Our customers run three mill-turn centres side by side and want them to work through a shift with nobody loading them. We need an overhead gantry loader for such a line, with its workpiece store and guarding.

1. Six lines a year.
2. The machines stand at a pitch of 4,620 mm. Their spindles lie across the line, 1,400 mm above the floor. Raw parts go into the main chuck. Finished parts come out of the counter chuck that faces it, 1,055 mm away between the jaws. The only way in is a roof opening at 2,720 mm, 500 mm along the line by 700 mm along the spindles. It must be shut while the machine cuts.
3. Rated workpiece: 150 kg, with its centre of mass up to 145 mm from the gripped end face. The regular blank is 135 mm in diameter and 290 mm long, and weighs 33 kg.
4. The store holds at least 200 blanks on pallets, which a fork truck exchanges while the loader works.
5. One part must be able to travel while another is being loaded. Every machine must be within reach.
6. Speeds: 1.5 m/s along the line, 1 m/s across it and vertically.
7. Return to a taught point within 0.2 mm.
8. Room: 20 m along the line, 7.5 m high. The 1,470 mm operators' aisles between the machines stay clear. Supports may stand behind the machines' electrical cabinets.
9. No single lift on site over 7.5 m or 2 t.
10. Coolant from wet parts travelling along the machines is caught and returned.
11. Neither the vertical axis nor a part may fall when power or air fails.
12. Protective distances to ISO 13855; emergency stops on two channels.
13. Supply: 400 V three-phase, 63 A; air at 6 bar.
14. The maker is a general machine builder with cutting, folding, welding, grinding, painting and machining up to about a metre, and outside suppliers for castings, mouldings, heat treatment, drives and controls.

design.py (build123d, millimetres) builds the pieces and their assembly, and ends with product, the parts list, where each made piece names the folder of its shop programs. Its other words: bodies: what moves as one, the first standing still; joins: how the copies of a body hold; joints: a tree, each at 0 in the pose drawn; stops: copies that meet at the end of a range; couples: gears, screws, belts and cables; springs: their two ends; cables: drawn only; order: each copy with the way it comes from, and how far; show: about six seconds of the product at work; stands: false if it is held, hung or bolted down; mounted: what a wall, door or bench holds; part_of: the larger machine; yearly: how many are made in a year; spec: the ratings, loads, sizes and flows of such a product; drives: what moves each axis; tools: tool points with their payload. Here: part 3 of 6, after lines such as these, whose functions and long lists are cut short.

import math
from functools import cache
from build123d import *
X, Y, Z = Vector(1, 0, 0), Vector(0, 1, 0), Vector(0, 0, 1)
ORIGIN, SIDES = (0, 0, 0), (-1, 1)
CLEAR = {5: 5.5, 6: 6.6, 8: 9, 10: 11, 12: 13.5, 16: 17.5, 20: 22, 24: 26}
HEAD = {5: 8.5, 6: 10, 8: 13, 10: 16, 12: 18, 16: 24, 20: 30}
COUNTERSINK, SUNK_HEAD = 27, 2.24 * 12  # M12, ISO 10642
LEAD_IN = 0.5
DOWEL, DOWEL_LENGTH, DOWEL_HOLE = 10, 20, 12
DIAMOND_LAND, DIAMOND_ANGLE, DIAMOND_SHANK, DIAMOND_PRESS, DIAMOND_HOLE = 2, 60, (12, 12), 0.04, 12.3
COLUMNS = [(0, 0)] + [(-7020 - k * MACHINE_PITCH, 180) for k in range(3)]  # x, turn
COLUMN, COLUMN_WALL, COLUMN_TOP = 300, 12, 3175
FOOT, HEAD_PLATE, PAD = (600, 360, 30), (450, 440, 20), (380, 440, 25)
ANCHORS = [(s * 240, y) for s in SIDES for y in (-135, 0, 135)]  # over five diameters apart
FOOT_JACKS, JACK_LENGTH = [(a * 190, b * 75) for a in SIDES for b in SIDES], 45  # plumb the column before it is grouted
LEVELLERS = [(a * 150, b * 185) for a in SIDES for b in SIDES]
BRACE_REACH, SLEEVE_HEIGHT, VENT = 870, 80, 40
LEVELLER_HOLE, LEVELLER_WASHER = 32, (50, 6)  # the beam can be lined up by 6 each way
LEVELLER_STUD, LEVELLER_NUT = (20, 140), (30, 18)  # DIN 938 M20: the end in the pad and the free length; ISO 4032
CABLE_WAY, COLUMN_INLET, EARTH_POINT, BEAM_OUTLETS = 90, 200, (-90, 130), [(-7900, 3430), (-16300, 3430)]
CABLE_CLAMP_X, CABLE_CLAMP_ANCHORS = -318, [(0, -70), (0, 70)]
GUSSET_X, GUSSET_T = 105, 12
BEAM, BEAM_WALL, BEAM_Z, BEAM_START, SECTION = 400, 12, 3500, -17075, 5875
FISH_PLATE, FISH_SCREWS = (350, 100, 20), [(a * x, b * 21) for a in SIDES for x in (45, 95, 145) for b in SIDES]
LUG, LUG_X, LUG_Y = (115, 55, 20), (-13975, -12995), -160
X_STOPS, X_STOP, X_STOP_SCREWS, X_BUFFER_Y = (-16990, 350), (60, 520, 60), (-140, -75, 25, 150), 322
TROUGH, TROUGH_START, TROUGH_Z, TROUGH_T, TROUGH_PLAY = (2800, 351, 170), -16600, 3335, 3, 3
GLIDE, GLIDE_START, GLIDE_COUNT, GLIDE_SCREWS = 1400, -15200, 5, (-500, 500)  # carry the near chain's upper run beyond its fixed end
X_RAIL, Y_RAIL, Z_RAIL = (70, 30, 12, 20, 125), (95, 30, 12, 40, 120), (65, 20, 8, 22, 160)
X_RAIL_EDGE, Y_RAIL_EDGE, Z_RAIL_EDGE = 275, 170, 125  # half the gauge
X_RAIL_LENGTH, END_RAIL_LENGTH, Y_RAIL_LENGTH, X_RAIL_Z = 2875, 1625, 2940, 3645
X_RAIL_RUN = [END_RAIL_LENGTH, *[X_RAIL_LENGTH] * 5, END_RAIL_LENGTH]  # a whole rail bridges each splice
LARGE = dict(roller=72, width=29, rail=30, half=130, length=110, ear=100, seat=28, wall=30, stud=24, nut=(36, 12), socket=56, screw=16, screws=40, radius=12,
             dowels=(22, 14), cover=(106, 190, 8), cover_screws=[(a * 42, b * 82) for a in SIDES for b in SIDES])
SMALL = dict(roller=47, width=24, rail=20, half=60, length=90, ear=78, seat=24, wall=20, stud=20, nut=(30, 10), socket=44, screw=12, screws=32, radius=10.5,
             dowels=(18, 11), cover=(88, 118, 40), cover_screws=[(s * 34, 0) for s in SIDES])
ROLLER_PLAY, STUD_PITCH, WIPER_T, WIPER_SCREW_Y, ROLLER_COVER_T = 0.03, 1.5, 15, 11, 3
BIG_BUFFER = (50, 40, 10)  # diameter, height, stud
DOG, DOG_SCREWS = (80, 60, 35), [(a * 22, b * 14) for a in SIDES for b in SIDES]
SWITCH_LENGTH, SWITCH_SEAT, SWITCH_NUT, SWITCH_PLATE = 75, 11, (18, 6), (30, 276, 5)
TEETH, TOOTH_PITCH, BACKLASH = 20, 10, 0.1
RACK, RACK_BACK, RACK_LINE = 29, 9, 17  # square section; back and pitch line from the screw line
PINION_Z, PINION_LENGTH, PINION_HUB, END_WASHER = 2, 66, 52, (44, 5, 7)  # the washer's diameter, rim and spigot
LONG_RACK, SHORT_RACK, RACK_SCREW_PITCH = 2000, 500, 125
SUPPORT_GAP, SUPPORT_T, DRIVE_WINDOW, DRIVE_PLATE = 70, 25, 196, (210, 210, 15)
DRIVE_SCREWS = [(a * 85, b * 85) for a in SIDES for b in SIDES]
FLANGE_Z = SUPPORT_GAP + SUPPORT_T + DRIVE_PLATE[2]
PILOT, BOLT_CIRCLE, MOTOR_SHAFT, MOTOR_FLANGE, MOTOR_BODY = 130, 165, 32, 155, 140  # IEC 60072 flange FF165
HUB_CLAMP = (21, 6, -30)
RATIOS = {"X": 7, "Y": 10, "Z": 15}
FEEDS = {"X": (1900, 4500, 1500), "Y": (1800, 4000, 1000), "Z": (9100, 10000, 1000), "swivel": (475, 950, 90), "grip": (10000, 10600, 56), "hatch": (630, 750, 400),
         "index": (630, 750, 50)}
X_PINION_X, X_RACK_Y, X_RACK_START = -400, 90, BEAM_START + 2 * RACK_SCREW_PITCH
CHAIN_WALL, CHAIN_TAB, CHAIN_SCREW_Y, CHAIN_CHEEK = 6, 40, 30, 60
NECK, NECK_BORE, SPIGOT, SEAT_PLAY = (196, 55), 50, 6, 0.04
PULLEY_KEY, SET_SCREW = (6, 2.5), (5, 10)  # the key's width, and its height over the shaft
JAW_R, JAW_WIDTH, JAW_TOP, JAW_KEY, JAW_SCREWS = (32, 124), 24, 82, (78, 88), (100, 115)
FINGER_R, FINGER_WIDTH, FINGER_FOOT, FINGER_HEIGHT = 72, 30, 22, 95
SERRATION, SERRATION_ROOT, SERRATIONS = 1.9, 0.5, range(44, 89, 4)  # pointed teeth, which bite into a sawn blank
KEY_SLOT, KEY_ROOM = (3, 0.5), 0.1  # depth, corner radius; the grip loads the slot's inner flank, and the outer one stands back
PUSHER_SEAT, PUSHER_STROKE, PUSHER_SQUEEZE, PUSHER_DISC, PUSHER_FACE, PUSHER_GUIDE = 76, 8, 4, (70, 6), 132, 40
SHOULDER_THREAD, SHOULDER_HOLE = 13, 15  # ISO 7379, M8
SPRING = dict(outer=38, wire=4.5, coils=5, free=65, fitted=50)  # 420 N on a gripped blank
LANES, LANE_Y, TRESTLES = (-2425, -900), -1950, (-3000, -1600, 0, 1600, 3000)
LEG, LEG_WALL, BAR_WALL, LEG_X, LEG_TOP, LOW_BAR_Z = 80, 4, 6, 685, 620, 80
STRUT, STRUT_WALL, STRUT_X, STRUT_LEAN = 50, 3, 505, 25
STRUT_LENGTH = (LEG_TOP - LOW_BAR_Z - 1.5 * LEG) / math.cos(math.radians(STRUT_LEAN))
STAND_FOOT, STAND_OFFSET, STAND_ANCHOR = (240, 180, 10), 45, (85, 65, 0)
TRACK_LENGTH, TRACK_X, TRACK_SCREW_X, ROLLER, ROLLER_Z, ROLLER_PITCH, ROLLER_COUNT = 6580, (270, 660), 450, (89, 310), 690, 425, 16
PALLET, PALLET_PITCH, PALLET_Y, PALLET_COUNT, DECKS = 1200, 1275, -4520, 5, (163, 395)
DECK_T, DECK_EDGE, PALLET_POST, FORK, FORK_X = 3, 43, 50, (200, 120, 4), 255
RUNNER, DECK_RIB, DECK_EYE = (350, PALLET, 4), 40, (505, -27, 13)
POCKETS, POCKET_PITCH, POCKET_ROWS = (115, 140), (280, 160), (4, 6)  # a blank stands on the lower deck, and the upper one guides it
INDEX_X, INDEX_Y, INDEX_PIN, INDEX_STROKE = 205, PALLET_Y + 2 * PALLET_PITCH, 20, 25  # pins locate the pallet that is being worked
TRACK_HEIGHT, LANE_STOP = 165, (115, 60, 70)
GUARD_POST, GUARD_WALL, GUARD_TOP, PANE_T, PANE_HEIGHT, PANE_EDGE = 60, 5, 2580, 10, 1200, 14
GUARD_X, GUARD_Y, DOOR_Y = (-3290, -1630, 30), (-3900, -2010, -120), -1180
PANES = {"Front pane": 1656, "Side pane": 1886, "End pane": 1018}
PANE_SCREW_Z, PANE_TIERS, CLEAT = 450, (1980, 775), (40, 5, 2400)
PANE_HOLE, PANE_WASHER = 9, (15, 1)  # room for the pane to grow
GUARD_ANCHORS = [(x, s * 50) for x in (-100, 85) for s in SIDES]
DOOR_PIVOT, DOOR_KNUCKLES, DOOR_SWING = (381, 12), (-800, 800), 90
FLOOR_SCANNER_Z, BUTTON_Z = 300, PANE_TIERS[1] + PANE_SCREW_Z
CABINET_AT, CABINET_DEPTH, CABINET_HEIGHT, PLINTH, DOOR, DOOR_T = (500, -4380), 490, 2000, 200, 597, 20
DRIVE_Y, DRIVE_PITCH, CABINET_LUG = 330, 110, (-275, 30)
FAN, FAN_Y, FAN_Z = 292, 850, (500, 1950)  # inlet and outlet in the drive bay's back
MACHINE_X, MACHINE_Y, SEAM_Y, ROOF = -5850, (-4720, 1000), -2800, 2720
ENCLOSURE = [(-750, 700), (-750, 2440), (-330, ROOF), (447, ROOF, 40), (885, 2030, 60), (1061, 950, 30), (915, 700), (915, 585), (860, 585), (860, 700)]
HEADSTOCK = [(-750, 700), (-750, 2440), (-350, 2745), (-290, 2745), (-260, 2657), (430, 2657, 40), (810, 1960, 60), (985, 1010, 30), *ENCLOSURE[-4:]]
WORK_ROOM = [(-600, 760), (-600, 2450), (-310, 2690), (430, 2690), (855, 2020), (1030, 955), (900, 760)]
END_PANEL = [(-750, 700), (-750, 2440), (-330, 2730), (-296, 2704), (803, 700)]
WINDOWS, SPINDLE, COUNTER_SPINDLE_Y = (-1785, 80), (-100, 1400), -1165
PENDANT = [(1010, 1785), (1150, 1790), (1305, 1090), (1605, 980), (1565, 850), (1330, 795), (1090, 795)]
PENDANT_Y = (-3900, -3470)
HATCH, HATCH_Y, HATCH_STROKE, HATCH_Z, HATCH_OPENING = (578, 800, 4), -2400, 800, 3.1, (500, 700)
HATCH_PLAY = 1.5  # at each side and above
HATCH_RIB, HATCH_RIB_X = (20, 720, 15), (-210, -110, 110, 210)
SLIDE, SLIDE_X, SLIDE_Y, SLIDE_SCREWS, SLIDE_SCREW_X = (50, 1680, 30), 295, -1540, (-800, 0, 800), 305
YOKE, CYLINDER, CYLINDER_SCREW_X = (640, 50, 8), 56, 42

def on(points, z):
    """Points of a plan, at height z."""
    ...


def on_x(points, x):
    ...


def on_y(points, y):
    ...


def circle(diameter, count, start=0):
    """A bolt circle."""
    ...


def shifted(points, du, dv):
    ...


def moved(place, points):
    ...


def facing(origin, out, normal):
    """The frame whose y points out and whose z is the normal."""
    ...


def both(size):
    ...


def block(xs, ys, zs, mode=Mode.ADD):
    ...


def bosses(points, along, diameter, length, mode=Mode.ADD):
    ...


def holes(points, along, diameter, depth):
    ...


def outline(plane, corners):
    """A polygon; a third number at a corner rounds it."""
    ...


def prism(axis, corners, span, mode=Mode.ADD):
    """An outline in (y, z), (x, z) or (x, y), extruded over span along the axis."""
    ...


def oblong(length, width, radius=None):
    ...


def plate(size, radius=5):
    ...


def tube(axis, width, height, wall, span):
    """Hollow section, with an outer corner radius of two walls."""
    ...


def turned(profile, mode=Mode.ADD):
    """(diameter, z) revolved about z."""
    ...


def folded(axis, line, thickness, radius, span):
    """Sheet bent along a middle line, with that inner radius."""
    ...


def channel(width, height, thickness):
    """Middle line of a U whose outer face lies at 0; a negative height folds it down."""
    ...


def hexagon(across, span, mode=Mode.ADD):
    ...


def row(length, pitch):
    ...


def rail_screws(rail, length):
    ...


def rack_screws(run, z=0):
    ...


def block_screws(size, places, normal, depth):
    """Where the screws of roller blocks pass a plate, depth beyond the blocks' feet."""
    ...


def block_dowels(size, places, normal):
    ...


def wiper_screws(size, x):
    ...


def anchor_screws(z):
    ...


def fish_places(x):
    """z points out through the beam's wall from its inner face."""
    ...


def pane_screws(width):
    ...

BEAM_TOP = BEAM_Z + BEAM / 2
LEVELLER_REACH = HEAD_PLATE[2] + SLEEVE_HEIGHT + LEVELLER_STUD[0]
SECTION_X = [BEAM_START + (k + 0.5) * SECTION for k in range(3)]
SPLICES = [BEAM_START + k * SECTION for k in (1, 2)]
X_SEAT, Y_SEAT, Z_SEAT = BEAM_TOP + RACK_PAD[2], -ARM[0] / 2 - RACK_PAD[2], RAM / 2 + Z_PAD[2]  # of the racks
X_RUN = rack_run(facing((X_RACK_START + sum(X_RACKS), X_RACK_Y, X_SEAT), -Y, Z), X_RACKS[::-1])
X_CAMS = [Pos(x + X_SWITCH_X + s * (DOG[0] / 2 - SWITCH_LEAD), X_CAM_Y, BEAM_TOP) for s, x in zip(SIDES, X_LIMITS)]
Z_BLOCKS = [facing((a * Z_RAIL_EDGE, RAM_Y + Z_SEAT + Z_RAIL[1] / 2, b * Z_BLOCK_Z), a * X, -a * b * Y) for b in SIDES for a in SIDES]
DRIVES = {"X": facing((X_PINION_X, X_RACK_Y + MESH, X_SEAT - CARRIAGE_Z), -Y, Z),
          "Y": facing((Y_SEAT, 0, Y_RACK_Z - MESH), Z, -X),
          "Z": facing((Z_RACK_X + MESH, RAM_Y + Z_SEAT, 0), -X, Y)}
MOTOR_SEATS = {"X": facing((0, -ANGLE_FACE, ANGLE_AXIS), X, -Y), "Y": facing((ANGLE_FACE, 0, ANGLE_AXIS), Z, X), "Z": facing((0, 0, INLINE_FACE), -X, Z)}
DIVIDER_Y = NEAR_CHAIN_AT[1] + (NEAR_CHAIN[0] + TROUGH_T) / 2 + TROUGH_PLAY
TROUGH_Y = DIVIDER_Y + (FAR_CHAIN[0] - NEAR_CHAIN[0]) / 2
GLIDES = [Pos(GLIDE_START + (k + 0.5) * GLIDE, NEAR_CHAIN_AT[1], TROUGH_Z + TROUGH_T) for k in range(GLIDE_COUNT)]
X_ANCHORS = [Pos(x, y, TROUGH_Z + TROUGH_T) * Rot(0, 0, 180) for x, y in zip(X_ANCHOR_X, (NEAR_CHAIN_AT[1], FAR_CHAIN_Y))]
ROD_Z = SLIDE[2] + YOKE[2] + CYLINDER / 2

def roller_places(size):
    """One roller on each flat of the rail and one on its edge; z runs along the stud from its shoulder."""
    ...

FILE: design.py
@cache
def make_finger():
    inner, outer = JAW_KEY[0], JAW_KEY[1] + KEY_ROOM
    with BuildPart() as finger:
        prism("Y", [(FINGER_R, 0), (JAW_R[1], 0), (JAW_R[1], FINGER_FOOT), (FINGER_R + 15, FINGER_FOOT, 6.2), (FINGER_R + 15, FINGER_HEIGHT, 3),
                    (FINGER_R + 2, FINGER_HEIGHT), (FINGER_R, FINGER_HEIGHT - 4)], both(FINGER_WIDTH))
        prism("Y", [(inner, 0), (outer, 0), (outer, *KEY_SLOT), (inner, *KEY_SLOT)], both(FINGER_WIDTH), Mode.SUBTRACT)
        for z in SERRATIONS:
            prism("Y", [(FINGER_R, z - SERRATION), (FINGER_R + SERRATION, z, SERRATION_ROOT), (FINGER_R, z + SERRATION)], both(FINGER_WIDTH), Mode.SUBTRACT)
        holes([(x, 0, 0) for x in JAW_SCREWS], Z, CLEAR[8], FINGER_FOOT)
    return finger.part


@cache
def make_pusher():
    (disc, thickness), low, step = PUSHER_DISC, PUSHER_SEAT + PUSHER_STROKE, PUSHER_SEAT + PUSHER_GUIDE
    with BuildPart() as pusher:
        turned([(10, low), (23, low), (24, low + 0.5), (24, PUSHER_FACE - thickness), (disc, PUSHER_FACE - thickness), (disc, PUSHER_FACE - 1),
                (disc - 2, PUSHER_FACE), (17, PUSHER_FACE), (17, step), (10, step)])
    return pusher.part


@cache
def make_shoulder_screw():
    with BuildPart() as screw:
        turned([(0, -SHOULDER_THREAD), (8, -SHOULDER_THREAD), (8, 0), (9.95, 0), (9.95, PUSHER_GUIDE), (16, PUSHER_GUIDE), (16, PUSHER_GUIDE + 7), (0, PUSHER_GUIDE + 7)])
        hexagon(5, (PUSHER_GUIDE + 3, PUSHER_GUIDE + 7), Mode.SUBTRACT)
    return screw.part


@cache
def make_pusher_spring():
    with BuildPart() as spring:
        bosses([ORIGIN], Z, SPRING["outer"], SPRING["fitted"])
        holes([ORIGIN], Z, SPRING["outer"] - 2 * SPRING["wire"], SPRING["fitted"])
    return spring.part


# Pallet store
@cache
def make_stand_foot():
    with BuildPart() as foot:
        plate(STAND_FOOT, 8)
        holes([STAND_ANCHOR, (-STAND_OFFSET, 0, 0)], Z, CLEAR[12], STAND_FOOT[2])
    return foot.part


@cache
def make_trestle_leg():
    with BuildPart() as leg:
        tube("Z", LEG, LEG, LEG_WALL, (STAND_FOOT[2], LEG_TOP))
        for side in SIDES:
            holes([(x, side * LEG / 2, FLOOR_SCANNER_Z) for x, *_ in scanner_screws(0)], -side * Y, 5, LEG_WALL)  # for a scanner
    return leg.part


@cache
def make_trestle_bar():
    with BuildPart() as bar:
        tube("X", LEG, LEG, BAR_WALL, both(2 * LEG_X - LEG))
        holes([(s * TRACK_SCREW_X, 0, LEG / 2) for s in SIDES], -Z, 6, BAR_WALL)
    return bar.part


@cache
def make_trestle_strut():
    lean = math.radians(STRUT_LEAN)
    with BuildPart() as strut:
        tube("Z", STRUT, STRUT, STRUT_WALL, both(2 * STRUT_LENGTH))
        for side in SIDES:
            split(bisect_by=Plane((0, 0, side * STRUT_LENGTH / 2), z_dir=Vector(math.sin(lean), 0, math.cos(lean)) * -side))
    return strut.part


@cache
def make_roller_track():
    inner, outer = TRACK_X
    with BuildPart() as track:
        block((outer - 55, outer), both(TRACK_LENGTH), (0, TRACK_HEIGHT))  # the roller chain runs in this profile
        block((outer - 51, outer - 4), both(TRACK_LENGTH), (4, TRACK_HEIGHT - 4), Mode.SUBTRACT)
        block((inner + 7, inner + 15), both(TRACK_LENGTH), (0, 100))
        for y in TRESTLES:
            block((inner + 10, outer - 52), (y - LEG / 2, y + LEG / 2), (0, 8))
        holes([(TRACK_SCREW_X, y, 0) for y in TRESTLES], Z, CLEAR[6], 8)
        holes([(inner, y, ROLLER_Z - LEG_TOP) for y in roller_stations()], X, 20, outer)
        bosses([(outer, y + ROLLER_PITCH / 2, TRACK_HEIGHT - 55) for y in roller_stations()[:-1]], X, 20, 6)  # screw heads of the chain guard
    return track.part


def roller_stations():
    return [(k - (ROLLER_COUNT - 1) / 2) * ROLLER_PITCH for k in range(ROLLER_COUNT)]


@cache
def make_lane_roller():
    with BuildPart() as roller:
        bosses([(TRACK_X[0] + 20, 0, 0)], X, *ROLLER)
        bosses([(TRACK_X[0], 0, 0)], X, 20, TRACK_X[1] - TRACK_X[0] + 8)
    return roller.part


@cache
def make_lane_drive():
    with BuildPart() as drive:
        for side in SIDES:
            block((side * (TRACK_X[1] - 55), side * TRACK_X[1]), both(150), (-190, 0))  # chain cases
        bosses([(-TRACK_X[1], 0, -115)], X, 35, 2 * TRACK_X[1])
        block((TRACK_X[1], TRACK_X[1] + 70), both(200), (-210, -30))
        block((TRACK_X[1] - 220, TRACK_X[1] - 55), both(170), (-215, -25))
        bosses([(TRACK_X[1] - 220, 0, -130)], -X, 150, 260)
    return drive.part


@cache
def make_lane_index():
    with BuildPart() as index:
        block(both(2 * TRACK_X[0] + 14), both(70), (10, 95))
        block(both(2 * INDEX_X + 42), both(44), (70 - INDEX_STROKE, 85), Mode.SUBTRACT)
        holes([(0, 0, 15)], Z, 40.08, 40)
        holes([(s * INDEX_X, 0, 85) for s in SIDES], Z, INDEX_PIN + 0.08, 10)
    return index.part


@cache
def make_index_pins():
    with BuildPart() as pins:
        block(both(2 * INDEX_X + 40), both(42), (70, 85))
        bosses([(0, 0, 15 + INDEX_STROKE)], Z, 40, 40)  # piston
        bosses([(s * INDEX_X, 0, 85) for s in SIDES], Z, INDEX_PIN, 50)
        chamfer(pins.edges().group_by(Axis.Z)[-1], 6)
    return pins.part


def lane_buffer(y):
    return ((PALLET - PALLET_POST) / 2, y, TRACK_HEIGHT + LANE_STOP[2] / 2)


@cache
def make_lane_stop():
    width, thickness, height = LANE_STOP
    with BuildPart() as stop:  # bolted on the track's end, where it meets a pallet's corner post
        block((TRACK_X[1] - width, TRACK_X[1]), both(thickness), (TRACK_HEIGHT, TRACK_HEIGHT + height))
        chamfer(stop.edges().group_by(Axis.Z)[-1], 4)
        holes([lane_buffer(-thickness / 2)], Y, BIG_BUFFER[2], thickness)
    return stop.part


def pallet_deck(pocket):
    (across, along), (columns, rows) = POCKET_PITCH, POCKET_ROWS
    pockets = [((i - (columns - 1) / 2 + (-1) ** k / 4) * across, (k - (rows - 1) / 2) * along, 0) for k in range(rows) for i in range(columns)]
    with BuildPart() as deck:
        for axis in "XY":
            folded(axis, channel(PALLET, -DECK_EDGE, DECK_T), DECK_T, DECK_T, both(PALLET - 2 * PALLET_POST))
        holes(pockets, -Z, pocket, DECK_T)
        spot, z, eye = DECK_EYE
        for way, side in ((X, Y), (Y, X)):
            holes([side * s * spot - way * PALLET / 2 + Z * z for s in SIDES], way, eye, PALLET)
    return deck.part


@cache
def make_lower_deck():
    return pallet_deck(POCKETS[0])


@cache
def make_upper_deck():
    return pallet_deck(POCKETS[1])


@cache
def make_deck_rib():
    with BuildPart() as rib:  # lies across the fork pockets, between two rows of blanks
        tube("X", DECK_RIB, DECK_RIB, STRUT_WALL, both(PALLET - 6 * DECK_T))
    return rib.part


@cache
def make_pallet_post():
    with BuildPart() as post:
        tube("Z", PALLET_POST, PALLET_POST, STRUT_WALL, (0, DECKS[1] + 8))
    return post.part


@cache
def make_pallet_runner():
    with BuildPart() as runner:
        plate(RUNNER, 6)
    return runner.part


@cache
def make_fork_pocket():
    with BuildPart() as pocket:
        tube("Y", *FORK, both(PALLET))
        holes([(INDEX_X - FORK_X, 0, -FORK[1] / 2)], Z, CLEAR[INDEX_PIN], FORK[2])
    return pocket.part


# Guard
@cache
def make_guard_foot():
    with BuildPart() as foot:
        plate(STAND_FOOT, 8)
        holes(on([*GUARD_ANCHORS, (-STAND_OFFSET, 0)], 0), Z, CLEAR[12], STAND_FOOT[2])
    return foot.part


@cache
def make_guard_post():
    """Tapped for panes on two neighbouring faces, so one post serves sides and corners."""
    spots = [(s * (PANE_EDGE + 2), z + t * PANE_SCREW_Z) for s in SIDES for z in PANE_TIERS for t in SIDES]
    with BuildPart() as post:
        tube("Z", GUARD_POST, GUARD_POST, GUARD_WALL, (STAND_FOOT[2], GUARD_TOP))
        holes(on_y(spots, -GUARD_POST / 2), Y, 5, GUARD_WALL)
        holes(on_x(spots, -GUARD_POST / 2), X, 5, GUARD_WALL)
    return post.part


@cache
def make_door_lintel():
    with BuildPart() as lintel:
        tube("Y", GUARD_POST, GUARD_POST, GUARD_WALL, both(DOOR_Y - GUARD_Y[1] - GUARD_POST))
        holes([(0, 0, -GUARD_POST / 2)], Z, CLEAR[6], GUARD_WALL)  # vent
    return lintel.part


def pane(width):
    with BuildPart() as sheet:
        plate((width, PANE_HEIGHT, PANE_T), None)
        holes(on(pane_screws(width), 0), Z, PANE_HOLE, PANE_T)
    return sheet.part


@cache
def make_front_pane():
    return pane(PANES["Front pane"])


@cache
def make_side_pane():
    return pane(PANES["Side pane"])


@cache
def make_end_pane():
    return pane(PANES["End pane"])


@cache
def make_pane_cleat():
    size, wall, length = CLEAT
    y = DOOR_Y + 2 + PANES["End pane"] - PANE_EDGE + COLUMN / 2
    with BuildPart() as cleat:
        block((-wall, 0), (-size, 0), (GUARD_TOP - length, GUARD_TOP))
        holes([(0, y, z + s * PANE_SCREW_Z) for z in PANE_TIERS for s in SIDES], -X, 5, wall)
    return cleat.part


def door_size():
    return DOOR_Y - GUARD_Y[1] - GUARD_POST - 16, PANE_TIERS[0] - PANE_TIERS[1] + PANE_HEIGHT - 140


def door_screws(side):
    """Four in the hinge post, two in the lock post."""
    reach = (PANE_TIERS[0] - PANE_TIERS[1]) / 2
    heights = (reach - PANE_SCREW_Z, reach + PANE_SCREW_Z) if side > 0 else (reach - PANE_SCREW_Z,)
    return [(side * ((DOOR_Y - GUARD_Y[1]) / 2 - PANE_EDGE - 2), s * y) for y in heights for s in SIDES]


@cache
def make_guard_door():
    (width, height), (x, z) = door_size(), DOOR_PIVOT
    with BuildPart() as door:
        block(both(width), both(height), (-30, 0))
        block(both(width - 60), both(height - 60), (-30, 0), Mode.SUBTRACT)
        block((-width / 2 - 6, 30 - width / 2), both(120), (0, 45))  # handle, with the lock's bolt
        block((-width / 2 - 30, 30 - width / 2), (260, 340), (0, 5))  # shuts against the post
        for y in DOOR_KNUCKLES:
            block((width / 2 - 30, x - 1), (y - 19.9, y + 19.9), (0, z))
            bosses([(x, y - 19.9, z)], Y, 16, 39.8)
            holes([(x, y - 20, z)], Y, 8.1, 40)
    return door.part


@cache
def make_door_hinge():
    (x, z), screws = DOOR_PIVOT, door_screws(1)
    line, reach = screws[-1]
    with BuildPart() as hinge:
        block((line - 12, line + 12), both(2 * reach + 30), (0, PANE_T))
        for y in DOOR_KNUCKLES:
            block((x, line + 12), (y - 40, y + 40), (0, 45))  # stops the open door
            bosses([(x, y - 40, z)], Y, 16, 80)
            holes([(x, y - 20, z)], Y, 17, 40)
            bosses([(x, y - 20, z)], Y, 8, 40)
        holes(on(screws, 0), Z, CLEAR[5], PANE_T)
    return hinge.part


@cache
def make_door_pane():
    width, height = door_size()
    with BuildPart() as sheet:
        block(both(width - 60), both(height - 60), (-18, -13))
    return sheet.part

@cache
def make_door_lock():
    x, y = door_screws(-1)[-1]
    with BuildPart() as lock:
        block((x - 12, x + 12), both(2 * y + 30), (0, PANE_T))
        block((x - 16, x + 12), both(240), (0, 50))
        bosses([(x - 2, 95, 50)], Z, 28, 25)  # emergency stop
        holes(on(door_screws(-1), 0), Z, CLEAR[5], PANE_T)
    return lock.part


def scanner_screws(z):
    return [(s * (PANE_EDGE + 2), 0, z) for s in SIDES]


@cache
def make_safety_scanner():
    with BuildPart() as scanner:
        block((-115, 28), both(60), (0, PANE_T))
        block((-115, -35), both(80), (0, 80))
        holes(scanner_screws(0), Z, CLEAR[5], PANE_T)
    return scanner.part


@cache
def make_stop_button():
    with BuildPart() as button:
        block(both(54), (-12, 80), (0, PANE_T))
        block(both(54), (15, 80), (0, 50))
        bosses([(0, 48, 50)], Z, 22, 12)
        bosses([(0, 48, 62)], Z, 40, 14)
        fillet(button.edges().group_by(Axis.Z)[-1], 8)
        holes(scanner_screws(0), Z, CLEAR[5], PANE_T)
    return button.part


# Control cabinet: y runs along its front from the near corner
def cabinet_lugs(doors):
    return [CABINET_LUG, (CABINET_LUG[0], doors * DOOR - CABINET_LUG[1])]


def cabinet_bay(doors, start):
    half, width = CABINET_DEPTH / 2, doors * DOOR
    with BuildPart() as bay:
        block((-half + 10, half - DOOR_T), (8, width - 8), (0, PLINTH))
        block((-half + 80, half - 100), (8, 20), (0, PLINTH), Mode.SUBTRACT)  # trim panels between the plinth's corners
        block((half - DOOR_T - 6, half), (70, width - 70), (0, PLINTH), Mode.SUBTRACT)
        block((-half, half - DOOR_T), (0, width), (PLINTH, PLINTH + CABINET_HEIGHT))
        chamfer(bay.edges().group_by(Axis.Z)[-1], 5)
        block((-half + 25, half), (25, width - 25), (PLINTH + 25, PLINTH + CABINET_HEIGHT - 25), Mode.SUBTRACT)
        block((-half + 50, half - 40), (60 - start, 3 * DOOR - 60 - start), (0, PLINTH), Mode.SUBTRACT)  # cable entry
        for x, y, diameter in GLANDS:
            if 0 < y - start < width:
                holes([(x, y - start, PLINTH)], Z, diameter + 0.5, 25)
        if start:
            block((-half, 0), (60, width - 60), (0, 70), Mode.SUBTRACT)
            holes([(x, width, BUTTON_Z) for x, *_ in scanner_screws(0)], -Y, 5, 10)
        else:
            block((half - DOOR_T - 25, half - DOOR_T), (DOOR - 25, DOOR + 25), (PLINTH, PLINTH + CABINET_HEIGHT - 25))  # both doors seal on this post
            for z in FAN_Z:
                prism("X", shifted(oblong(FAN, FAN), FAN_Y, z), (-half, 25 - half), Mode.SUBTRACT)
        for x, y in cabinet_lugs(doors):
            block((x - 20, 15 - half), (y - 22, y + 22), (0, STAND_FOOT[2]))
            holes([(x, y, 0)], Z, CLEAR[12], STAND_FOOT[2])
    return bay.part


@cache
def make_drive_bay():
    return cabinet_bay(2, 0)


@cache
def make_control_bay():
    return cabinet_bay(1, 2 * DOOR)


@cache
def make_cabinet_door():
    with BuildPart() as door:
        block((-DOOR_T, 0), (3, DOOR - 3), (PLINTH + 3, PLINTH + CABINET_HEIGHT - 3))
        chamfer(door.edges().group_by(Axis.X)[-1], 3)
    return door.part


def housing(depth, width, height):
    """A boxed unit that stands out along x from a wall."""
    with BuildPart() as unit:
        prism("X", oblong(width, height, 5), (0, depth))
    return unit.part


@cache
def make_door_handle():
    return housing(16, 36, 160)


@cache
def make_roof_connector():
    with BuildPart() as link:  # ties the two bays together
        plate((36, 80, 4))
        bosses([(0, s * 22, 4) for s in SIDES], Z, 24, 10)
    return link.part


def air_filter(depth):
    with BuildPart() as unit:  # x runs into the cabinet from its back
        prism("X", oblong(FAN + 30, FAN + 30, 8), (-12, 0))
        block((0, depth), both(FAN), both(FAN))
        holes([(0, 0, 0)], X, FAN - 20, depth)
        for z in row(FAN - 40, 24):
            block((-12, 0), both(FAN - 10), (z - 5, z + 5), Mode.SUBTRACT)
    return unit.part


@cache
def make_filter_fan():
    return air_filter(130)


@cache
def make_outlet_filter():
    return air_filter(30)


@cache
def make_servo_drive():
    return housing(270, 100, 380)


@cache
def make_supply_module():
    return housing(270, 200, 380)


@cache
def make_line_filter():
    return housing(150, 260, 300)  # with the isolator


@cache
def make_braking_resistor():
    return housing(120, 450, 120)


@cache
def make_motion_controller():
    return housing(200, 300, 250)


@cache
def make_safety_controller():
    return housing(120, 220, 110)


@cache
def make_control_supply():
    return housing(130, 150, 125)


@cache
def make_air_service_unit():
    return housing(90, 130, 200)  # filter, regulator, dump valve and pressure switch


# Roof hatches
@cache
def make_hatch():
    width, length, thickness = HATCH
    with BuildPart() as hatch:
        block(both(width), (40, length), (0, thickness))
        folded("X", [(50, thickness / 2), (thickness / 2, thickness / 2), (thickness / 2, 90)], thickness, thickness, both(width - 60))
        holes([(0, 0, ROD_Z - HATCH_Z)], Y, CLEAR[12], thickness)
    return hatch.part


@cache
def make_hatch_rib():
    with BuildPart() as rib:
        plate(HATCH_RIB, None)
    return rib.part


@cache
def make_hatch_slide():
    with BuildPart() as slide:
        plate(SLIDE, None)
        block((-SLIDE[0], HATCH[0] / 2 + HATCH_PLAY - SLIDE_X), both(SLIDE[1]), (HATCH_Z - 0.1, HATCH_Z + HATCH[2] + HATCH_PLAY), Mode.SUBTRACT)
        holes([(SLIDE_SCREW_X - SLIDE_X, y, 0) for y in SLIDE_SCREWS], Z, CLEAR[8], SLIDE[2])
    return slide.part


@cache
def make_hatch_yoke():
    with BuildPart() as yoke:
        plate(YOKE)
        holes([(s * SLIDE_SCREW_X, 0, 0) for s in SIDES], Z, CLEAR[8], YOKE[2])
        holes([(s * CYLINDER_SCREW_X, 0, 0) for s in SIDES], Z, 8, YOKE[2])
    return yoke.part


@cache
def make_hatch_cylinder():
    with BuildPart() as barrel:
        prism("Y", oblong(CYLINDER, CYLINDER, 8), (-25, HATCH_STROKE + 80))
        for y in SLIDE_SCREWS[1:]:
            block(both(110), (y - 25, y + 25), (-CYLINDER / 2, 8 - CYLINDER / 2))
            holes([(s * CYLINDER_SCREW_X, y, -CYLINDER / 2) for s in SIDES], Z, CLEAR[8], 8)
        holes([(0, 15, 0)], Y, 40.08, HATCH_STROKE + 30)
        holes([(0, -25, 0)], Y, 16.08, 40)
    return barrel.part


@cache
def make_hatch_rod():
    shoulder = HATCH_Y + HATCH[2] - SLIDE_Y
    with BuildPart() as rod:
        bosses([(0, 15, 0)], Y, 40, 30)
        bosses([(0, shoulder, 0)], Y, 16, 15 - shoulder)
        bosses([(0, shoulder, 0)], -Y, 12, 22)
    return rod.part


# Mill-turn centres: the outside of the machines that the loader serves
def front_face(profile, y):
    """The slanted front between knee and nose: x runs along the machine, y up the face from the knee."""
    knee, nose = (Vector(c[0], y, c[1]) for c in profile[-6:-4])
    return Plane(knee, x_dir=Y, z_dir=Y.cross(knee - nose))


def window(plane, width, span, depth, mode=Mode.ADD):
    extrude(outline(plane, [(-width / 2, -span[1]), (width / 2, -span[1]), (width / 2, -span[0]), (-width / 2, -span[0])]), depth, dir=-plane.z_dir, mode=mode)


@cache
def make_machine_enclosure():
    with BuildPart() as enclosure:
        prism("Y", ENCLOSURE, (SEAM_Y + 35, MACHINE_Y[1]))
        prism("Y", WORK_ROOM, (SEAM_Y + 100, MACHINE_Y[1] - 100), Mode.SUBTRACT)
        block(both(HATCH_OPENING[0]), (HATCH_Y + 50, HATCH_Y + 50 + HATCH_OPENING[1]), (ROOF - 40, ROOF), Mode.SUBTRACT)
        for y in WINDOWS:
            window(front_face(ENCLOSURE, y), 1410, (150, 910), 50, Mode.SUBTRACT)
        holes([(s * SLIDE_SCREW_X, SLIDE_Y + y, ROOF) for s in SIDES for y in SLIDE_SCREWS], -Z, 8, 24)
    return enclosure.part


@cache
def make_machine_window():
    with BuildPart() as glass:
        window(front_face(ENCLOSURE, 0), 1410, (150, 910), 20)
    return glass.part


@cache
def make_machine_headstock():
    top, low = (Vector(x, MACHINE_Y[0], z) for x, z in END_PANEL[3:])
    knee = Vector(HEADSTOCK[-6][0], MACHINE_Y[0] + 125, HEADSTOCK[-6][1])
    with BuildPart() as cover:
        prism("Y", HEADSTOCK, (MACHINE_Y[0], SEAM_Y))
        split(bisect_by=Plane(top, z_dir=(knee - top).cross(low - top)))
        prism("Y", [(c[0] - 12 * (c[1] > 700 and c[0] > 0), *c[1:]) for c in ENCLOSURE], (SEAM_Y - 110, SEAM_Y))
        door = front_face(HEADSTOCK, -3850)
        window(door, 1500, (10, 24), 8, Mode.SUBTRACT)  # gaps round the service door
        window(front_face(HEADSTOCK, -3100), 14, (10, 940), 8, Mode.SUBTRACT)
        window(front_face(HEADSTOCK, -3950), 900, (430, 770), 20, Mode.SUBTRACT)
    return cover.part


@cache
def make_service_window():
    with BuildPart() as glass:
        window(front_face(HEADSTOCK, -3950), 900, (430, 770), 20)
    return glass.part


@cache
def make_service_handle():
    (x0, z0), (x1, z1) = HEADSTOCK[-5][:2], HEADSTOCK[-4]
    down = Vector(x1 - x0, 0, z1 - z0).normalized()
    with BuildPart() as handle:
        seat = Plane(((x0 + x1) / 2, -3950, (z0 + z1) / 2), x_dir=Y, z_dir=down)
        extrude(outline(seat, [(-330, 0), (-290, 0), (-250, 45), (250, 45), (290, 0), (330, 0), (270, 70), (-270, 70)]), 25, dir=down)
    return handle.part


@cache
def make_machine_seal():
    with BuildPart() as seal:
        prism("Y", [(c[0] + 6 * (c[1] > 700 and c[0] > 0), *c[1:]) for c in ENCLOSURE], (SEAM_Y, SEAM_Y + 35))
    return seal.part


@cache
def make_machine_end_panel():
    with BuildPart() as panel:
        prism("Y", END_PANEL, (MACHINE_Y[0] - 15, MACHINE_Y[0]))
    return panel.part


@cache
def make_machine_bed():
    front, back = MACHINE_Y
    with BuildPart() as bed:
        prism("Y", [(-740, 230), (135, 230), (135, 390), (860, 390), (860, 700), (-740, 700)], (front - 15, back))
        block((860, 913), (front - 15, front), (390, 700))
        block((-30, 555), (front + 220, back - 100), (20, 400))
        block((-735, 660), (front + 200, back), (0, 20))
        block((190, 535), (front - 15, front + 220), (185, 350))  # coolant tank's end
        bosses([(205, front + 5, 350)], Z, 24, 30)
        for y in range(front + 700, back, 900):
            block((555, 700), (y, y + 260), (20, 390))
    return bed.part


@cache
def make_pendant_rail():
    """The rail along the machine's front, with the arm that carries the operator panel."""
    with BuildPart() as rail:
        block((860, 925), MACHINE_Y, (390, 585))
        prism("Y", [(925, 450), (1420, 450), (1500, 650), (1400, 650), (1360, 560), (925, 560)], (-3560, -3440))
        prism("Y", [(1290, 450), (1425, 450), (1270, 795), (1090, 795)], (-3720, -3560))
    return rail.part


@cache
def make_operator_panel():
    with BuildPart() as panel:
        prism("Y", PENDANT, PENDANT_Y)
        chamfer(panel.faces().filter_by(Axis.Y).edges(), 12)
    return panel.part


def pendant_face(index):
    top, low = (Vector(x, sum(PENDANT_Y) / 2, z) for x, z in PENDANT[index:index + 2])
    return Plane(top, x_dir=Y, z_dir=Y.cross(top - low)).offset(5)


@cache
def make_panel_screen():
    with BuildPart() as screen:
        window(pendant_face(1), 350, (40, 680), 5)
        bosses([pendant_face(1).from_local_coords((60, -560))], pendant_face(1).z_dir, 50, 20)  # override knob
    return screen.part


@cache
def make_panel_keyboard():
    with BuildPart() as keys:
        window(pendant_face(2), 350, (30, 290), 5)
        window(pendant_face(2), 350, (125, 150), 4, Mode.SUBTRACT)  # between the two key pads
    return keys.part


@cache
def make_panel_stop():
    face = pendant_face(2)
    with BuildPart() as button:  # stops the loader too
        bosses([face.from_local_coords((140, -255))], face.z_dir, 40, 25)
    return button.part


@cache
def make_machine_cabinet():
    with BuildPart() as cabinet:
        block((-1545, -750), (MACHINE_Y[0] + 20, -260), (450, 2460))
        for span in ((-4660, -3900), (-3860, -2100), (-2060, -300)):
            block((-1510, -785), span, (2200, 2460), Mode.SUBTRACT)
    return cabinet.part


@cache
def make_chip_conveyor():
    back = MACHINE_Y[1]
    with BuildPart() as conveyor:
        block((-550, 1080), (back, 1880), (0, 400))
        prism("X", [(back, 400), (1700, 400), (1700, 650), (1950, 650), (1950, 1480), (2400, 1520), (2400, 1900), (1750, 1900), (back, 1500)], (330, 950))
        block((-470, -100), (back, 3050), (1500, 1900))  # mist filter
        block((-470, -100), (back, 1800), (400, 1500))
        block((50, 110), (back, back + 60), (400, 2850))  # cable boom
        block((50, 110), (200, 1650), (2800, 2850))
    return conveyor.part


@cache
def make_machine_lamp():
    with BuildPart() as lamp:
        plate((120, 190, 120), 25)
    return lamp.part


@cache
def make_roof_vent():
    with BuildPart() as vent:
        turned([(0, 0), (420, 0), (420, 28), (360, 28), (360, 10), (0, 10)])
        for y in (-150, 120):
            block((130, 190), (y, y + 30), (0, 100))  # brackets
    return vent.part


@cache
def make_machine_chuck():
    with BuildPart() as chuck:
        turned([(0, 0), (260, 0), (260, 60), (400, 60), (400, 190), (0, 190)])
        with Locations((0, 0, 215)):
            with PolarLocations(130, 3):
                Box(120, 50, 50)
    return chuck.part


@cache
def make_counter_spindle():
    x, z = SPINDLE
    with BuildPart() as spindle:
        block((x - 230, x + 230), (COUNTER_SPINDLE_Y, COUNTER_SPINDLE_Y + 600), (WORK_ROOM[0][1], z + 230))
    return spindle.part


# Standard parts
@cache
def cap_screw(size, length):
    with BuildPart() as screw:
        turned([(0, -length), (size - 1.2, -length), (size, 0.6 - length), (size, 0), (HEAD[size], 0), (HEAD[size], 0.9 * size), (HEAD[size] - 0.2 * size, size), (0, size)])
        hexagon({5: 4, 6: 5, 8: 6, 10: 8, 12: 10, 16: 14, 20: 17}[size], (0.45 * size, size), Mode.SUBTRACT)
    return screw.part


@cache
def make_pane_screw():
    with BuildPart() as screw:
        with Locations((0, 0, PANE_WASHER[1])):
            add(cap_screw(5, 16))
        bosses([ORIGIN], Z, *PANE_WASHER)
    return screw.part


@cache
def countersunk_screw():
    with BuildPart() as screw:
        turned([(0, -30), (9.6, -30), (12, -28.8), (12, (12 - SUNK_HEAD) / 2), (SUNK_HEAD, 0), (0, 0)])
        hexagon(8, (-4.5, 0), Mode.SUBTRACT)
    return screw.part


@cache
def make_set_screw():
    size, length = SET_SCREW
    with BuildPart() as screw:
        turned([(0, -length), (size - 1.2, -length), (size, 0.6 - length), (size, 0), (0, 0)])
        hexagon(size / 2, (-0.65 * size, 0), Mode.SUBTRACT)
    return screw.part


@cache
def make_levelling_bolt():
    """A stud in the beam's pad, whose nut clamps the jack at any height. Stud, washer and nut are drawn as one"""
    washer, (across, height), end = LEVELLER_WASHER[1], LEVELLER_NUT, sum(LEVELLER_STUD) - LEVELLER_REACH
    with BuildPart() as bolt:
        bosses([ORIGIN], Z, *LEVELLER_WASHER)
        hexagon(across, (washer, washer + height))
        turned([(0, -LEVELLER_REACH), (18.8, -LEVELLER_REACH), (20, 0.6 - LEVELLER_REACH), (20, end - 0.6), (18.8, end), (0, end)])
    return bolt.part


def hex_nut(size, across, height, insert=0):
    with BuildPart() as nut:
        hexagon(across, (0, height))
        if insert:
            turned([(0, height), (0.94 * across, height), (0.8 * across, height + insert), (0, height + insert)])
        holes([ORIGIN], Z, size, height + insert)
    return nut.part


@cache
def make_large_roller_nut():
    return hex_nut(LARGE["stud"], *LARGE["nut"])


@cache
def make_small_roller_nut():
    return hex_nut(SMALL["stud"], *SMALL["nut"])


@cache
def make_rod_nut():
    return hex_nut(12, 18, 10.8, 3.6)


@cache
def make_chain_nut():
    return hex_nut(8, 13, 6.8, 2.4)


@cache
def make_switch_nut():
    return hex_nut(12, *SWITCH_NUT)


@cache
def dowel(size, length):
    with BuildPart() as pin:
        bosses([ORIGIN], Z, size, length)
        chamfer(pin.edges().filter_by(GeomType.CIRCLE), size / 10)
    return pin.part


@cache
def make_diamond_pin():
    """The shank is pressed to the floor of its hole, and the other piece covers its shoulder.
    The head bears on two lands only, so it takes up an error of the holes' distance along x"""
    shank, shoulder, head = DIAMOND_SHANK[0] + DIAMOND_PRESS, DIAMOND_SHANK[1], DOWEL - SEAT_PLAY
    tip = shoulder + DOWEL_LENGTH / 2
    waist = DIAMOND_LAND / 2 + DOWEL / 2 * math.tan(math.radians(DIAMOND_ANGLE / 2))
    relief = [(DOWEL, -DOWEL / 2), (DIAMOND_LAND / 2, -DOWEL / 2), (waist, 0), (DIAMOND_LAND / 2, DOWEL / 2), (DOWEL, DOWEL / 2)]
    with BuildPart() as pin:
        turned([(0, 0), (shank - 2 * LEAD_IN, 0), (shank, LEAD_IN), (shank, shoulder), (head, shoulder), (head, tip - 2), (head - 2, tip), (0, tip)])
        for side in SIDES:
            prism("Z", [(side * x, side * y) for x, y in relief], (shoulder, tip), Mode.SUBTRACT)
    return pin.part


def anchor(size, grip):
    """What stands above the floor of a bonded anchor, with its washer and nut."""
    with BuildPart() as stud:
        bosses([ORIGIN], Z, size, grip + 1.5 * size)
        bosses([(0, 0, grip)], Z, 2 * size, size / 6)
        hexagon(1.5 * size, (grip + size / 6, grip + size))
    return stud.part


@cache
def make_column_anchor():
    return anchor(24, FOOT[2])


@cache
def make_stand_anchor():
    return anchor(12, STAND_FOOT[2])


# Layout, in the order of assembly
PLACES, BODIES, SCREWS = {}, {"frame": []}, set()
JOINS, JOINTS, COUPLES, AXES, STOPS, SPRINGS, TOOLS, MOUNTED, GROUPS = ([] for _ in range(9))
HERE = Location()


class Stage:
    """Steps of assembly whose places count from one frame and whose pieces belong to one body."""

    def __init__(self, frame, body, steps):
        self.frame, self.body, self.steps = frame, body, steps

    def at(self, place=HERE, body=None):
        return Stage(self.frame * place, body or self.body, self.steps)

    def aside(self, place=HERE, body=None):
        return Stage(self.frame * place, body or self.body, [])

    def point(self, point=ORIGIN):
        return [round(v, 3) for v in moved(self.frame, [point])[0]]

    def way(self, way):
        return [round(v, 6) for v in moved(self.frame, [way])[0] - self.frame.position]

    def copy(self, piece, place=HERE, body=None):
        PLACES.setdefault(piece, []).append(self.frame * place)
        name = f"{piece}-{len(PLACES[piece])}"
        BODIES.setdefault(body or self.body, []).append(name)
        return name

    def step(self, copies, *moves):
        """moves lead from the copies' place outward."""
        step = {"put": copies}
        if len(moves) == 1 and self.steps:
            step.update({"from": self.way(moves[0].normalized()), "travel": round(moves[0].length)})
        elif moves and self.steps:
            step["path"] = [self.way(move) for move in moves]
        self.steps.append(step)
        return copies

    def put(self, piece, places, *moves, **joins):
        copies = self.step([self.copy(piece, place) for place in places], *moves)
        JOINS.extend([copy, other, kind] for kind, others in joins.items() for other in others for copy in copies)
        return copies

    def screws(self, size, length, heads, out, *moves):
        SCREWS.add((size, length))
        return self.put(f"Screw M{size}x{length}", [pointing(p, out) for p in heads], *(moves or [out * (length + 2)]))

    def dowels(self, mouths, out, holder):
        """A round dowel in the first hole, and a diamond pin in the second."""
        self.put("Tool dowel", [pointing(Vector(mouths[0]) - out * DOWEL_LENGTH / 2, out)], 30 * out, press=holder)
        for mouth in mouths[1:]:
            self.diamond_pin(mouth, mouths[0], out, holder)

    def diamond_pin(self, mouth, centre, out, holder):
        """Its lands stand across the line to the dowel or pilot that centres the piece."""
        lands = out.cross(Vector(mouth) - Vector(centre)).normalized()
        self.put("Diamond pin", [facing(Vector(mouth) - out * DIAMOND_HOLE, lands, out)], 30 * out, press=holder)

    def fit(self, name, group, *moves):
        GROUPS.append(name)
        name = f"{name} {GROUPS.count(name)}"
        self.steps.append({"group": name, "steps": group.steps})
        self.step([f"@{name}"], *moves)

    def slide(self, name, moves, axis, at, *stops, **more):
        """A slide that runs between two stops: (travel, copy, copy)."""
        self.joint(name, "slide", moves, axis, at, range=sorted(stop[0] for stop in stops), **more)
        STOPS.extend({"joint": name, "at": travel, "between": between} for travel, *between in stops)

    def joint(self, name, kind, moves, axis, at=ORIGIN, **more):
        JOINTS.append({"name": name, "type": kind, "on": self.body, "moves": moves, "at": self.point(at), "axis": self.way(axis), **more})


def pointing(origin, way):
    return Location(Plane(origin, z_dir=way))


def erect_columns(site):
    for x, turn in COLUMNS:
        jig, spot = site.aside(Pos(x, 0, 0) * Rot(0, 0, turn)), site.at(Pos(x, 0, 0) * Rot(0, 0, turn))
        foot = jig.put("Column foot", [HERE])
        column = jig.put("Column", [HERE], 50 * Z, weld=foot)  # MAG fillets, unless a comment says otherwise
        brace = jig.put("Knee brace", [Rot(0, 0, 180) * Pos(COLUMN / 2, 0, COLUMN_TOP - BRACE_REACH + COLUMN / 2) * Rot(0, -45, 0)], -200 * X, weld=column)
        jig.at(Rot(0, 0, turn)).put("Column gusset", [facing((GUSSET_X, 0, COLUMN_TOP), Z, X)], 100 * Y, weld=column)  # always behind the beam
        jig.put("Head plate", [Pos(0, 0, COLUMN_TOP)], 150 * Z, weld=column)
        jig.put("Head plate", [Pos(-BRACE_REACH, 0, COLUMN_TOP)], 150 * Z, weld=brace)
        if not turn:
            jig.put("Pane cleat", [Pos(GUARD_X[2] + GUARD_POST / 2, -COLUMN / 2, 0)], -100 * Y, weld=column)
        jig.put("Cable grommet", [pointing((-COLUMN / 2, 0, COLUMN_INLET), X)], -50 * X)
        site.fit("column", jig, 500 * Z)
        MOUNTED.extend(foot)
        if not turn:
            earth = site.at(facing((-COLUMN / 2, *EARTH_POINT), Z, -X))
            earth.put("Earth lug", [HERE], 30 * Z)
            earth.screws(8, 12, [(0, 0, 2)], Z)
            MOUNTED.extend(site.put("Cable clamp", [Pos(CABLE_CLAMP_X, 0, 0)], -500 * X))
            site.put("Stand anchor", [Pos(*p) for p in shifted(CABLE_CLAMP_ANCHORS, CABLE_CLAMP_X, 0)], 300 * Z)
        spot.screws(16, JACK_LENGTH, on(FOOT_JACKS, JACK_LENGTH), Z)
        spot.put("Column anchor", [Pos(*p) for p in ANCHORS], 80 * Z)
        spot.put("Levelling jack", [Pos(*p, COLUMN_TOP + HEAD_PLATE[2]) for p in LEVELLERS + shifted(LEVELLERS, -BRACE_REACH, 0)], 150 * Z)


def erect_beam(site):
    def rail_seats(x):
        return [facing((x, s * (X_RAIL_EDGE - X_RAIL[0]), X_RAIL_Z - X_RAIL[1] / 2), s * Y, Z) for s in SIDES]

    def screw_fish_plates(x, side):
        for place in fish_places(x):
            site.at(place).put("Splice screw", [Pos(*p, BEAM_WALL - (COUNTERSINK - SUNK_HEAD) / 2) for p in FISH_SCREWS if p[0] * side > 0], 35 * Z)

    pads = [x - reach * math.cos(math.radians(turn)) for x, turn in COLUMNS for reach in (0, BRACE_REACH)]
    for index, piece in enumerate(("Far beam", "Middle beam", "Near beam")):
        middle, jig = SECTION_X[index], site.aside()
        beam = jig.put(piece, [Pos(middle, 0, BEAM_Z)])
        own_pads = [x for x in pads if abs(x - middle) < SECTION / 2]
        jig.put("Beam pad", [Pos(x, 0, BEAM_TOP - BEAM - PAD[2]) for x in own_pads], -100 * Z, weld=beam)
        for side, seat in zip(SIDES, rail_seats(middle)):
            jig.put("Rail ledge", [seat], side * 100 * Y, weld=beam)  # bevel weld on top
        jig.put("X rack pad", [facing((middle, X_RACK_Y, X_SEAT), -Y, Z)], 100 * Z, weld=beam)
        if not index:
            jig.put("Beam lug", [Pos(x, LUG_Y, BEAM_TOP - BEAM) for x in LUG_X], -100 * Z, weld=beam)
        for k in (2 * index, 2 * index + 1):
            x = TROUGH_START + (k + 0.5) * TROUGH[0]
            arms = jig.put("Trough arm", [Pos(x + s * TROUGH[0] / 4, BEAM / 2, TROUGH_Z) for s in SIDES], 700 * Y, weld=beam)
            trough = jig.put("Chain trough", [Pos(x, TROUGH_Y, TROUGH_Z)], 400 * Z, weld=arms)
            jig.put("Trough divider", [Pos(x, DIVIDER_Y, TROUGH_Z)], 400 * Z, weld=trough)  # stitch welds
        site.fit("beam section", jig, *[200 * X] * (index > 0), 500 * Z)
        for spots, clear in ((LEVELLERS[::2], -230), (LEVELLERS[1::2], 750)):
            site.put("Levelling bolt", [pointing((*p, COLUMN_TOP), -Z) for x in own_pads for p in shifted(spots, x, 0)], -130 * Z, clear * Y, 1000 * Z)
        if index > 0:
            screw_fish_plates(SPLICES[index - 1], 1)
        if index < 2:
            site.put("Fish plate", fish_places(SPLICES[index]), 200 * X)
            screw_fish_plates(SPLICES[index], -1)
    site.put("Cable grommet", [pointing(p, -Y) for p in on_y(BEAM_OUTLETS, BEAM / 2)], 50 * Y)
    for k, length in enumerate(X_RAIL_RUN):
        lay_rails(site, "X rail" if length == X_RAIL_LENGTH else "End rail", X_RAIL, length, rail_seats(BEAM_START + sum(X_RAIL_RUN[:k]) + length / 2), 35)
    site.put("Glide bars", GLIDES, 400 * Z)
    site.screws(8, 16, [place.position + (x, 0, -TROUGH_T) for place in GLIDES for x in GLIDE_SCREWS], -Z)
    for piece, place in zip(("Near chain anchor", "Wide chain anchor"), X_ANCHORS):
        bolt_anchor(site.at(place), piece, TROUGH_T)
    fit_dogs(site, X_CAMS)
    return lay_racks(site, X_RUN)


def bolt_anchor(seat, piece, wall):
    seat.put(piece, [HERE], 190 * Z)
    seat.screws(8, 20, anchor_screws(CHAIN_WALL), Z)
    seat.put("Chain nut", [pointing(p, -Z) for p in anchor_screws(-wall)], -20 * Z)


def lay_rails(stage, piece, rail, length, places, screw):
    out = Plane(places[0]).z_dir
    stage.put(piece, places, 150 * out)
    stage.screws(rail[2], screw, [p for place in places for p in moved(place, on(rail_screws(rail, length), rail[1] - rail[2] - 1))], out)


def lay_racks(stage, run, screw=35):
    out = Plane(run[0][1]).z_dir
    racks = [(*stage.put("Long rack" if length == LONG_RACK else "Short rack", [place], 100 * out), stage.frame * place) for length, place in run]
    stage.screws(8, screw, rack_screws(run, RACK - 9), out)
    return racks


def fit_dogs(stage, places):
    out = Plane(places[0]).z_dir
    dogs = stage.put("Stop dog", places, 100 * out)
    stage.screws(8, 35, [p for place in places for p in moved(place, on(DOG_SCREWS, DOG[2] - 9))], out)
    return dogs


def fit_switches(seat, spots, wall, reach=SWITCH_SEAT):
    """One for each end of travel; two nuts set its gap and lock it."""
    seat.put("Axis switch", [Pos(*p, reach) for p in spots], 100 * Z)
    seat.put("Switch nut", [Pos(*p) for p in spots], 60 * Z)
    seat.put("Switch nut", [pointing((*p, -wall), -Z) for p in spots], -70 * Z)


def fit_blocks(stage, places, normal, cover, buffers=(None,) * 4):
    """normal points from the rail to the plate that carries the blocks."""
    word, size = ("Small", SMALL) if places is Z_BLOCKS else ("Large", LARGE)
    end = -size["length"] / 2
    for place, buffer in zip(places, buffers):
        bench = stage.aside(place)
        housing_copy = bench.put(f"{word} roller block", [HERE])
        *flats, edge = roller_places(size)
        for studs, way in ((flats, Y), ([edge], Z)):
            bench.put(f"{word} roller", studs, -60 * way)
            bench.put(f"{word} roller nut", [stud * Pos(0, 0, size["wall"]) for stud in studs], 60 * way)
        bench.put(f"{word} wiper", [Pos(end, 0, 0)], -40 * X)
        bench.screws(6, 25, wiper_screws(size, end - WIPER_T), -X)
        foot = Z * round(normal.dot(Plane(place).z_dir))
        bench.dowels(block_dowels(size, [HERE], foot), foot, housing_copy)
        face = bench.at(facing((0, size["roller"] - 1, 0), Z, Y))
        face.put(cover, [HERE], 30 * Z)
        face.screws(6, 12, on(size["cover_screws"], ROLLER_COVER_T), Z)
        if buffer:
            bench.put(buffer, [pointing((end, X_BUFFER_Y - X_RAIL_EDGE, 0), -X)], -40 * X)
        stage.fit("roller block", bench, -300 * normal)
    stage.screws(size["screw"], 50 if size is LARGE else 45, block_screws(size, places, normal, SUPPORT_T), normal)


def fit_drive(stage, axis, n, racks, *moves):
    """Servo, gearbox and pinion go in clear of the rack, and slide into mesh."""
    mesh, bench = stage.at(DRIVES[axis]), stage.aside(DRIVES[axis])
    shaft, rotor, flange = f"{axis} pinion {n}", f"{axis} rotor {n}", Pos(0, 0, FLANGE_Z)
    _, rack = max((x, name) for name, place in racks if (x := (mesh.frame.inverse() * place).position.X) <= 0)
    motor = bench.at(flange * MOTOR_SEATS[axis])
    _, output, hub = bench.step([bench.copy(f"{axis} gearbox", flange), bench.copy(f"{axis} gearbox output", flange, shaft), motor.copy(f"{axis} gearbox input", HERE, rotor)])
    bench.put("Drive plate", [Pos(0, 0, FLANGE_Z - DRIVE_PLATE[2])], -130 * Z)
    bench.screws(10, 30, on(circle(BOLT_CIRCLE, 4, 45), FLANGE_Z - DRIVE_PLATE[2]), -Z)
    end = bench.at(Pos(0, 0, PINION_Z), shaft)
    pinion, = end.put("Pinion", [HERE], -80 * Z)
    end.put("End washer", [HERE], -30 * Z)
    end.put("Pinion screw", [pointing((0, 0, (COUNTERSINK - SUNK_HEAD) / 2 - END_WASHER[1]), -Z)], -35 * Z)
    servo = motor.step([motor.copy(f"{axis} servo {part}", HERE, rotor if part == "rotor" else None) for part in ("stator", "rotor", "brake", "encoder")], 100 * Z)
    motor.at(HERE, rotor).screws(6, 20, [HUB_CLAMP], Y, 100 * Y)
    JOINS.append([hub, servo[1], "clamp"])
    motor.screws(10, 30, on(circle(BOLT_CIRCLE, 4, 45), 14), Z)
    mesh.fit(f"{axis} drive", bench, -7 * Y, *moves)
    mesh.screws(12, 35, on(DRIVE_SCREWS, FLANGE_Z), Z)
    mesh.joint(shaft, "hinge", shaft, Z, (0, 0, FLANGE_Z))
    motor.joint(rotor, "hinge", rotor, Z)
    turn = 360 / (TEETH * TOOTH_PITCH)
    COUPLES.append({"follows": shaft, "drive": f"{axis}{n}", "ratio": -turn if axis == "X" else turn, "between": [pinion, rack], "unit": True})
    COUPLES.append({"follows": rotor, "drive": shaft, "ratio": RATIOS[axis], "between": [hub, output], "unit": True})
    rated, peak, speed = FEEDS[axis]
    AXES.append({"joint": f"{axis}{n}", "by": servo[:2], "rated": rated, "peak": peak, "speed": speed, "brake": True})
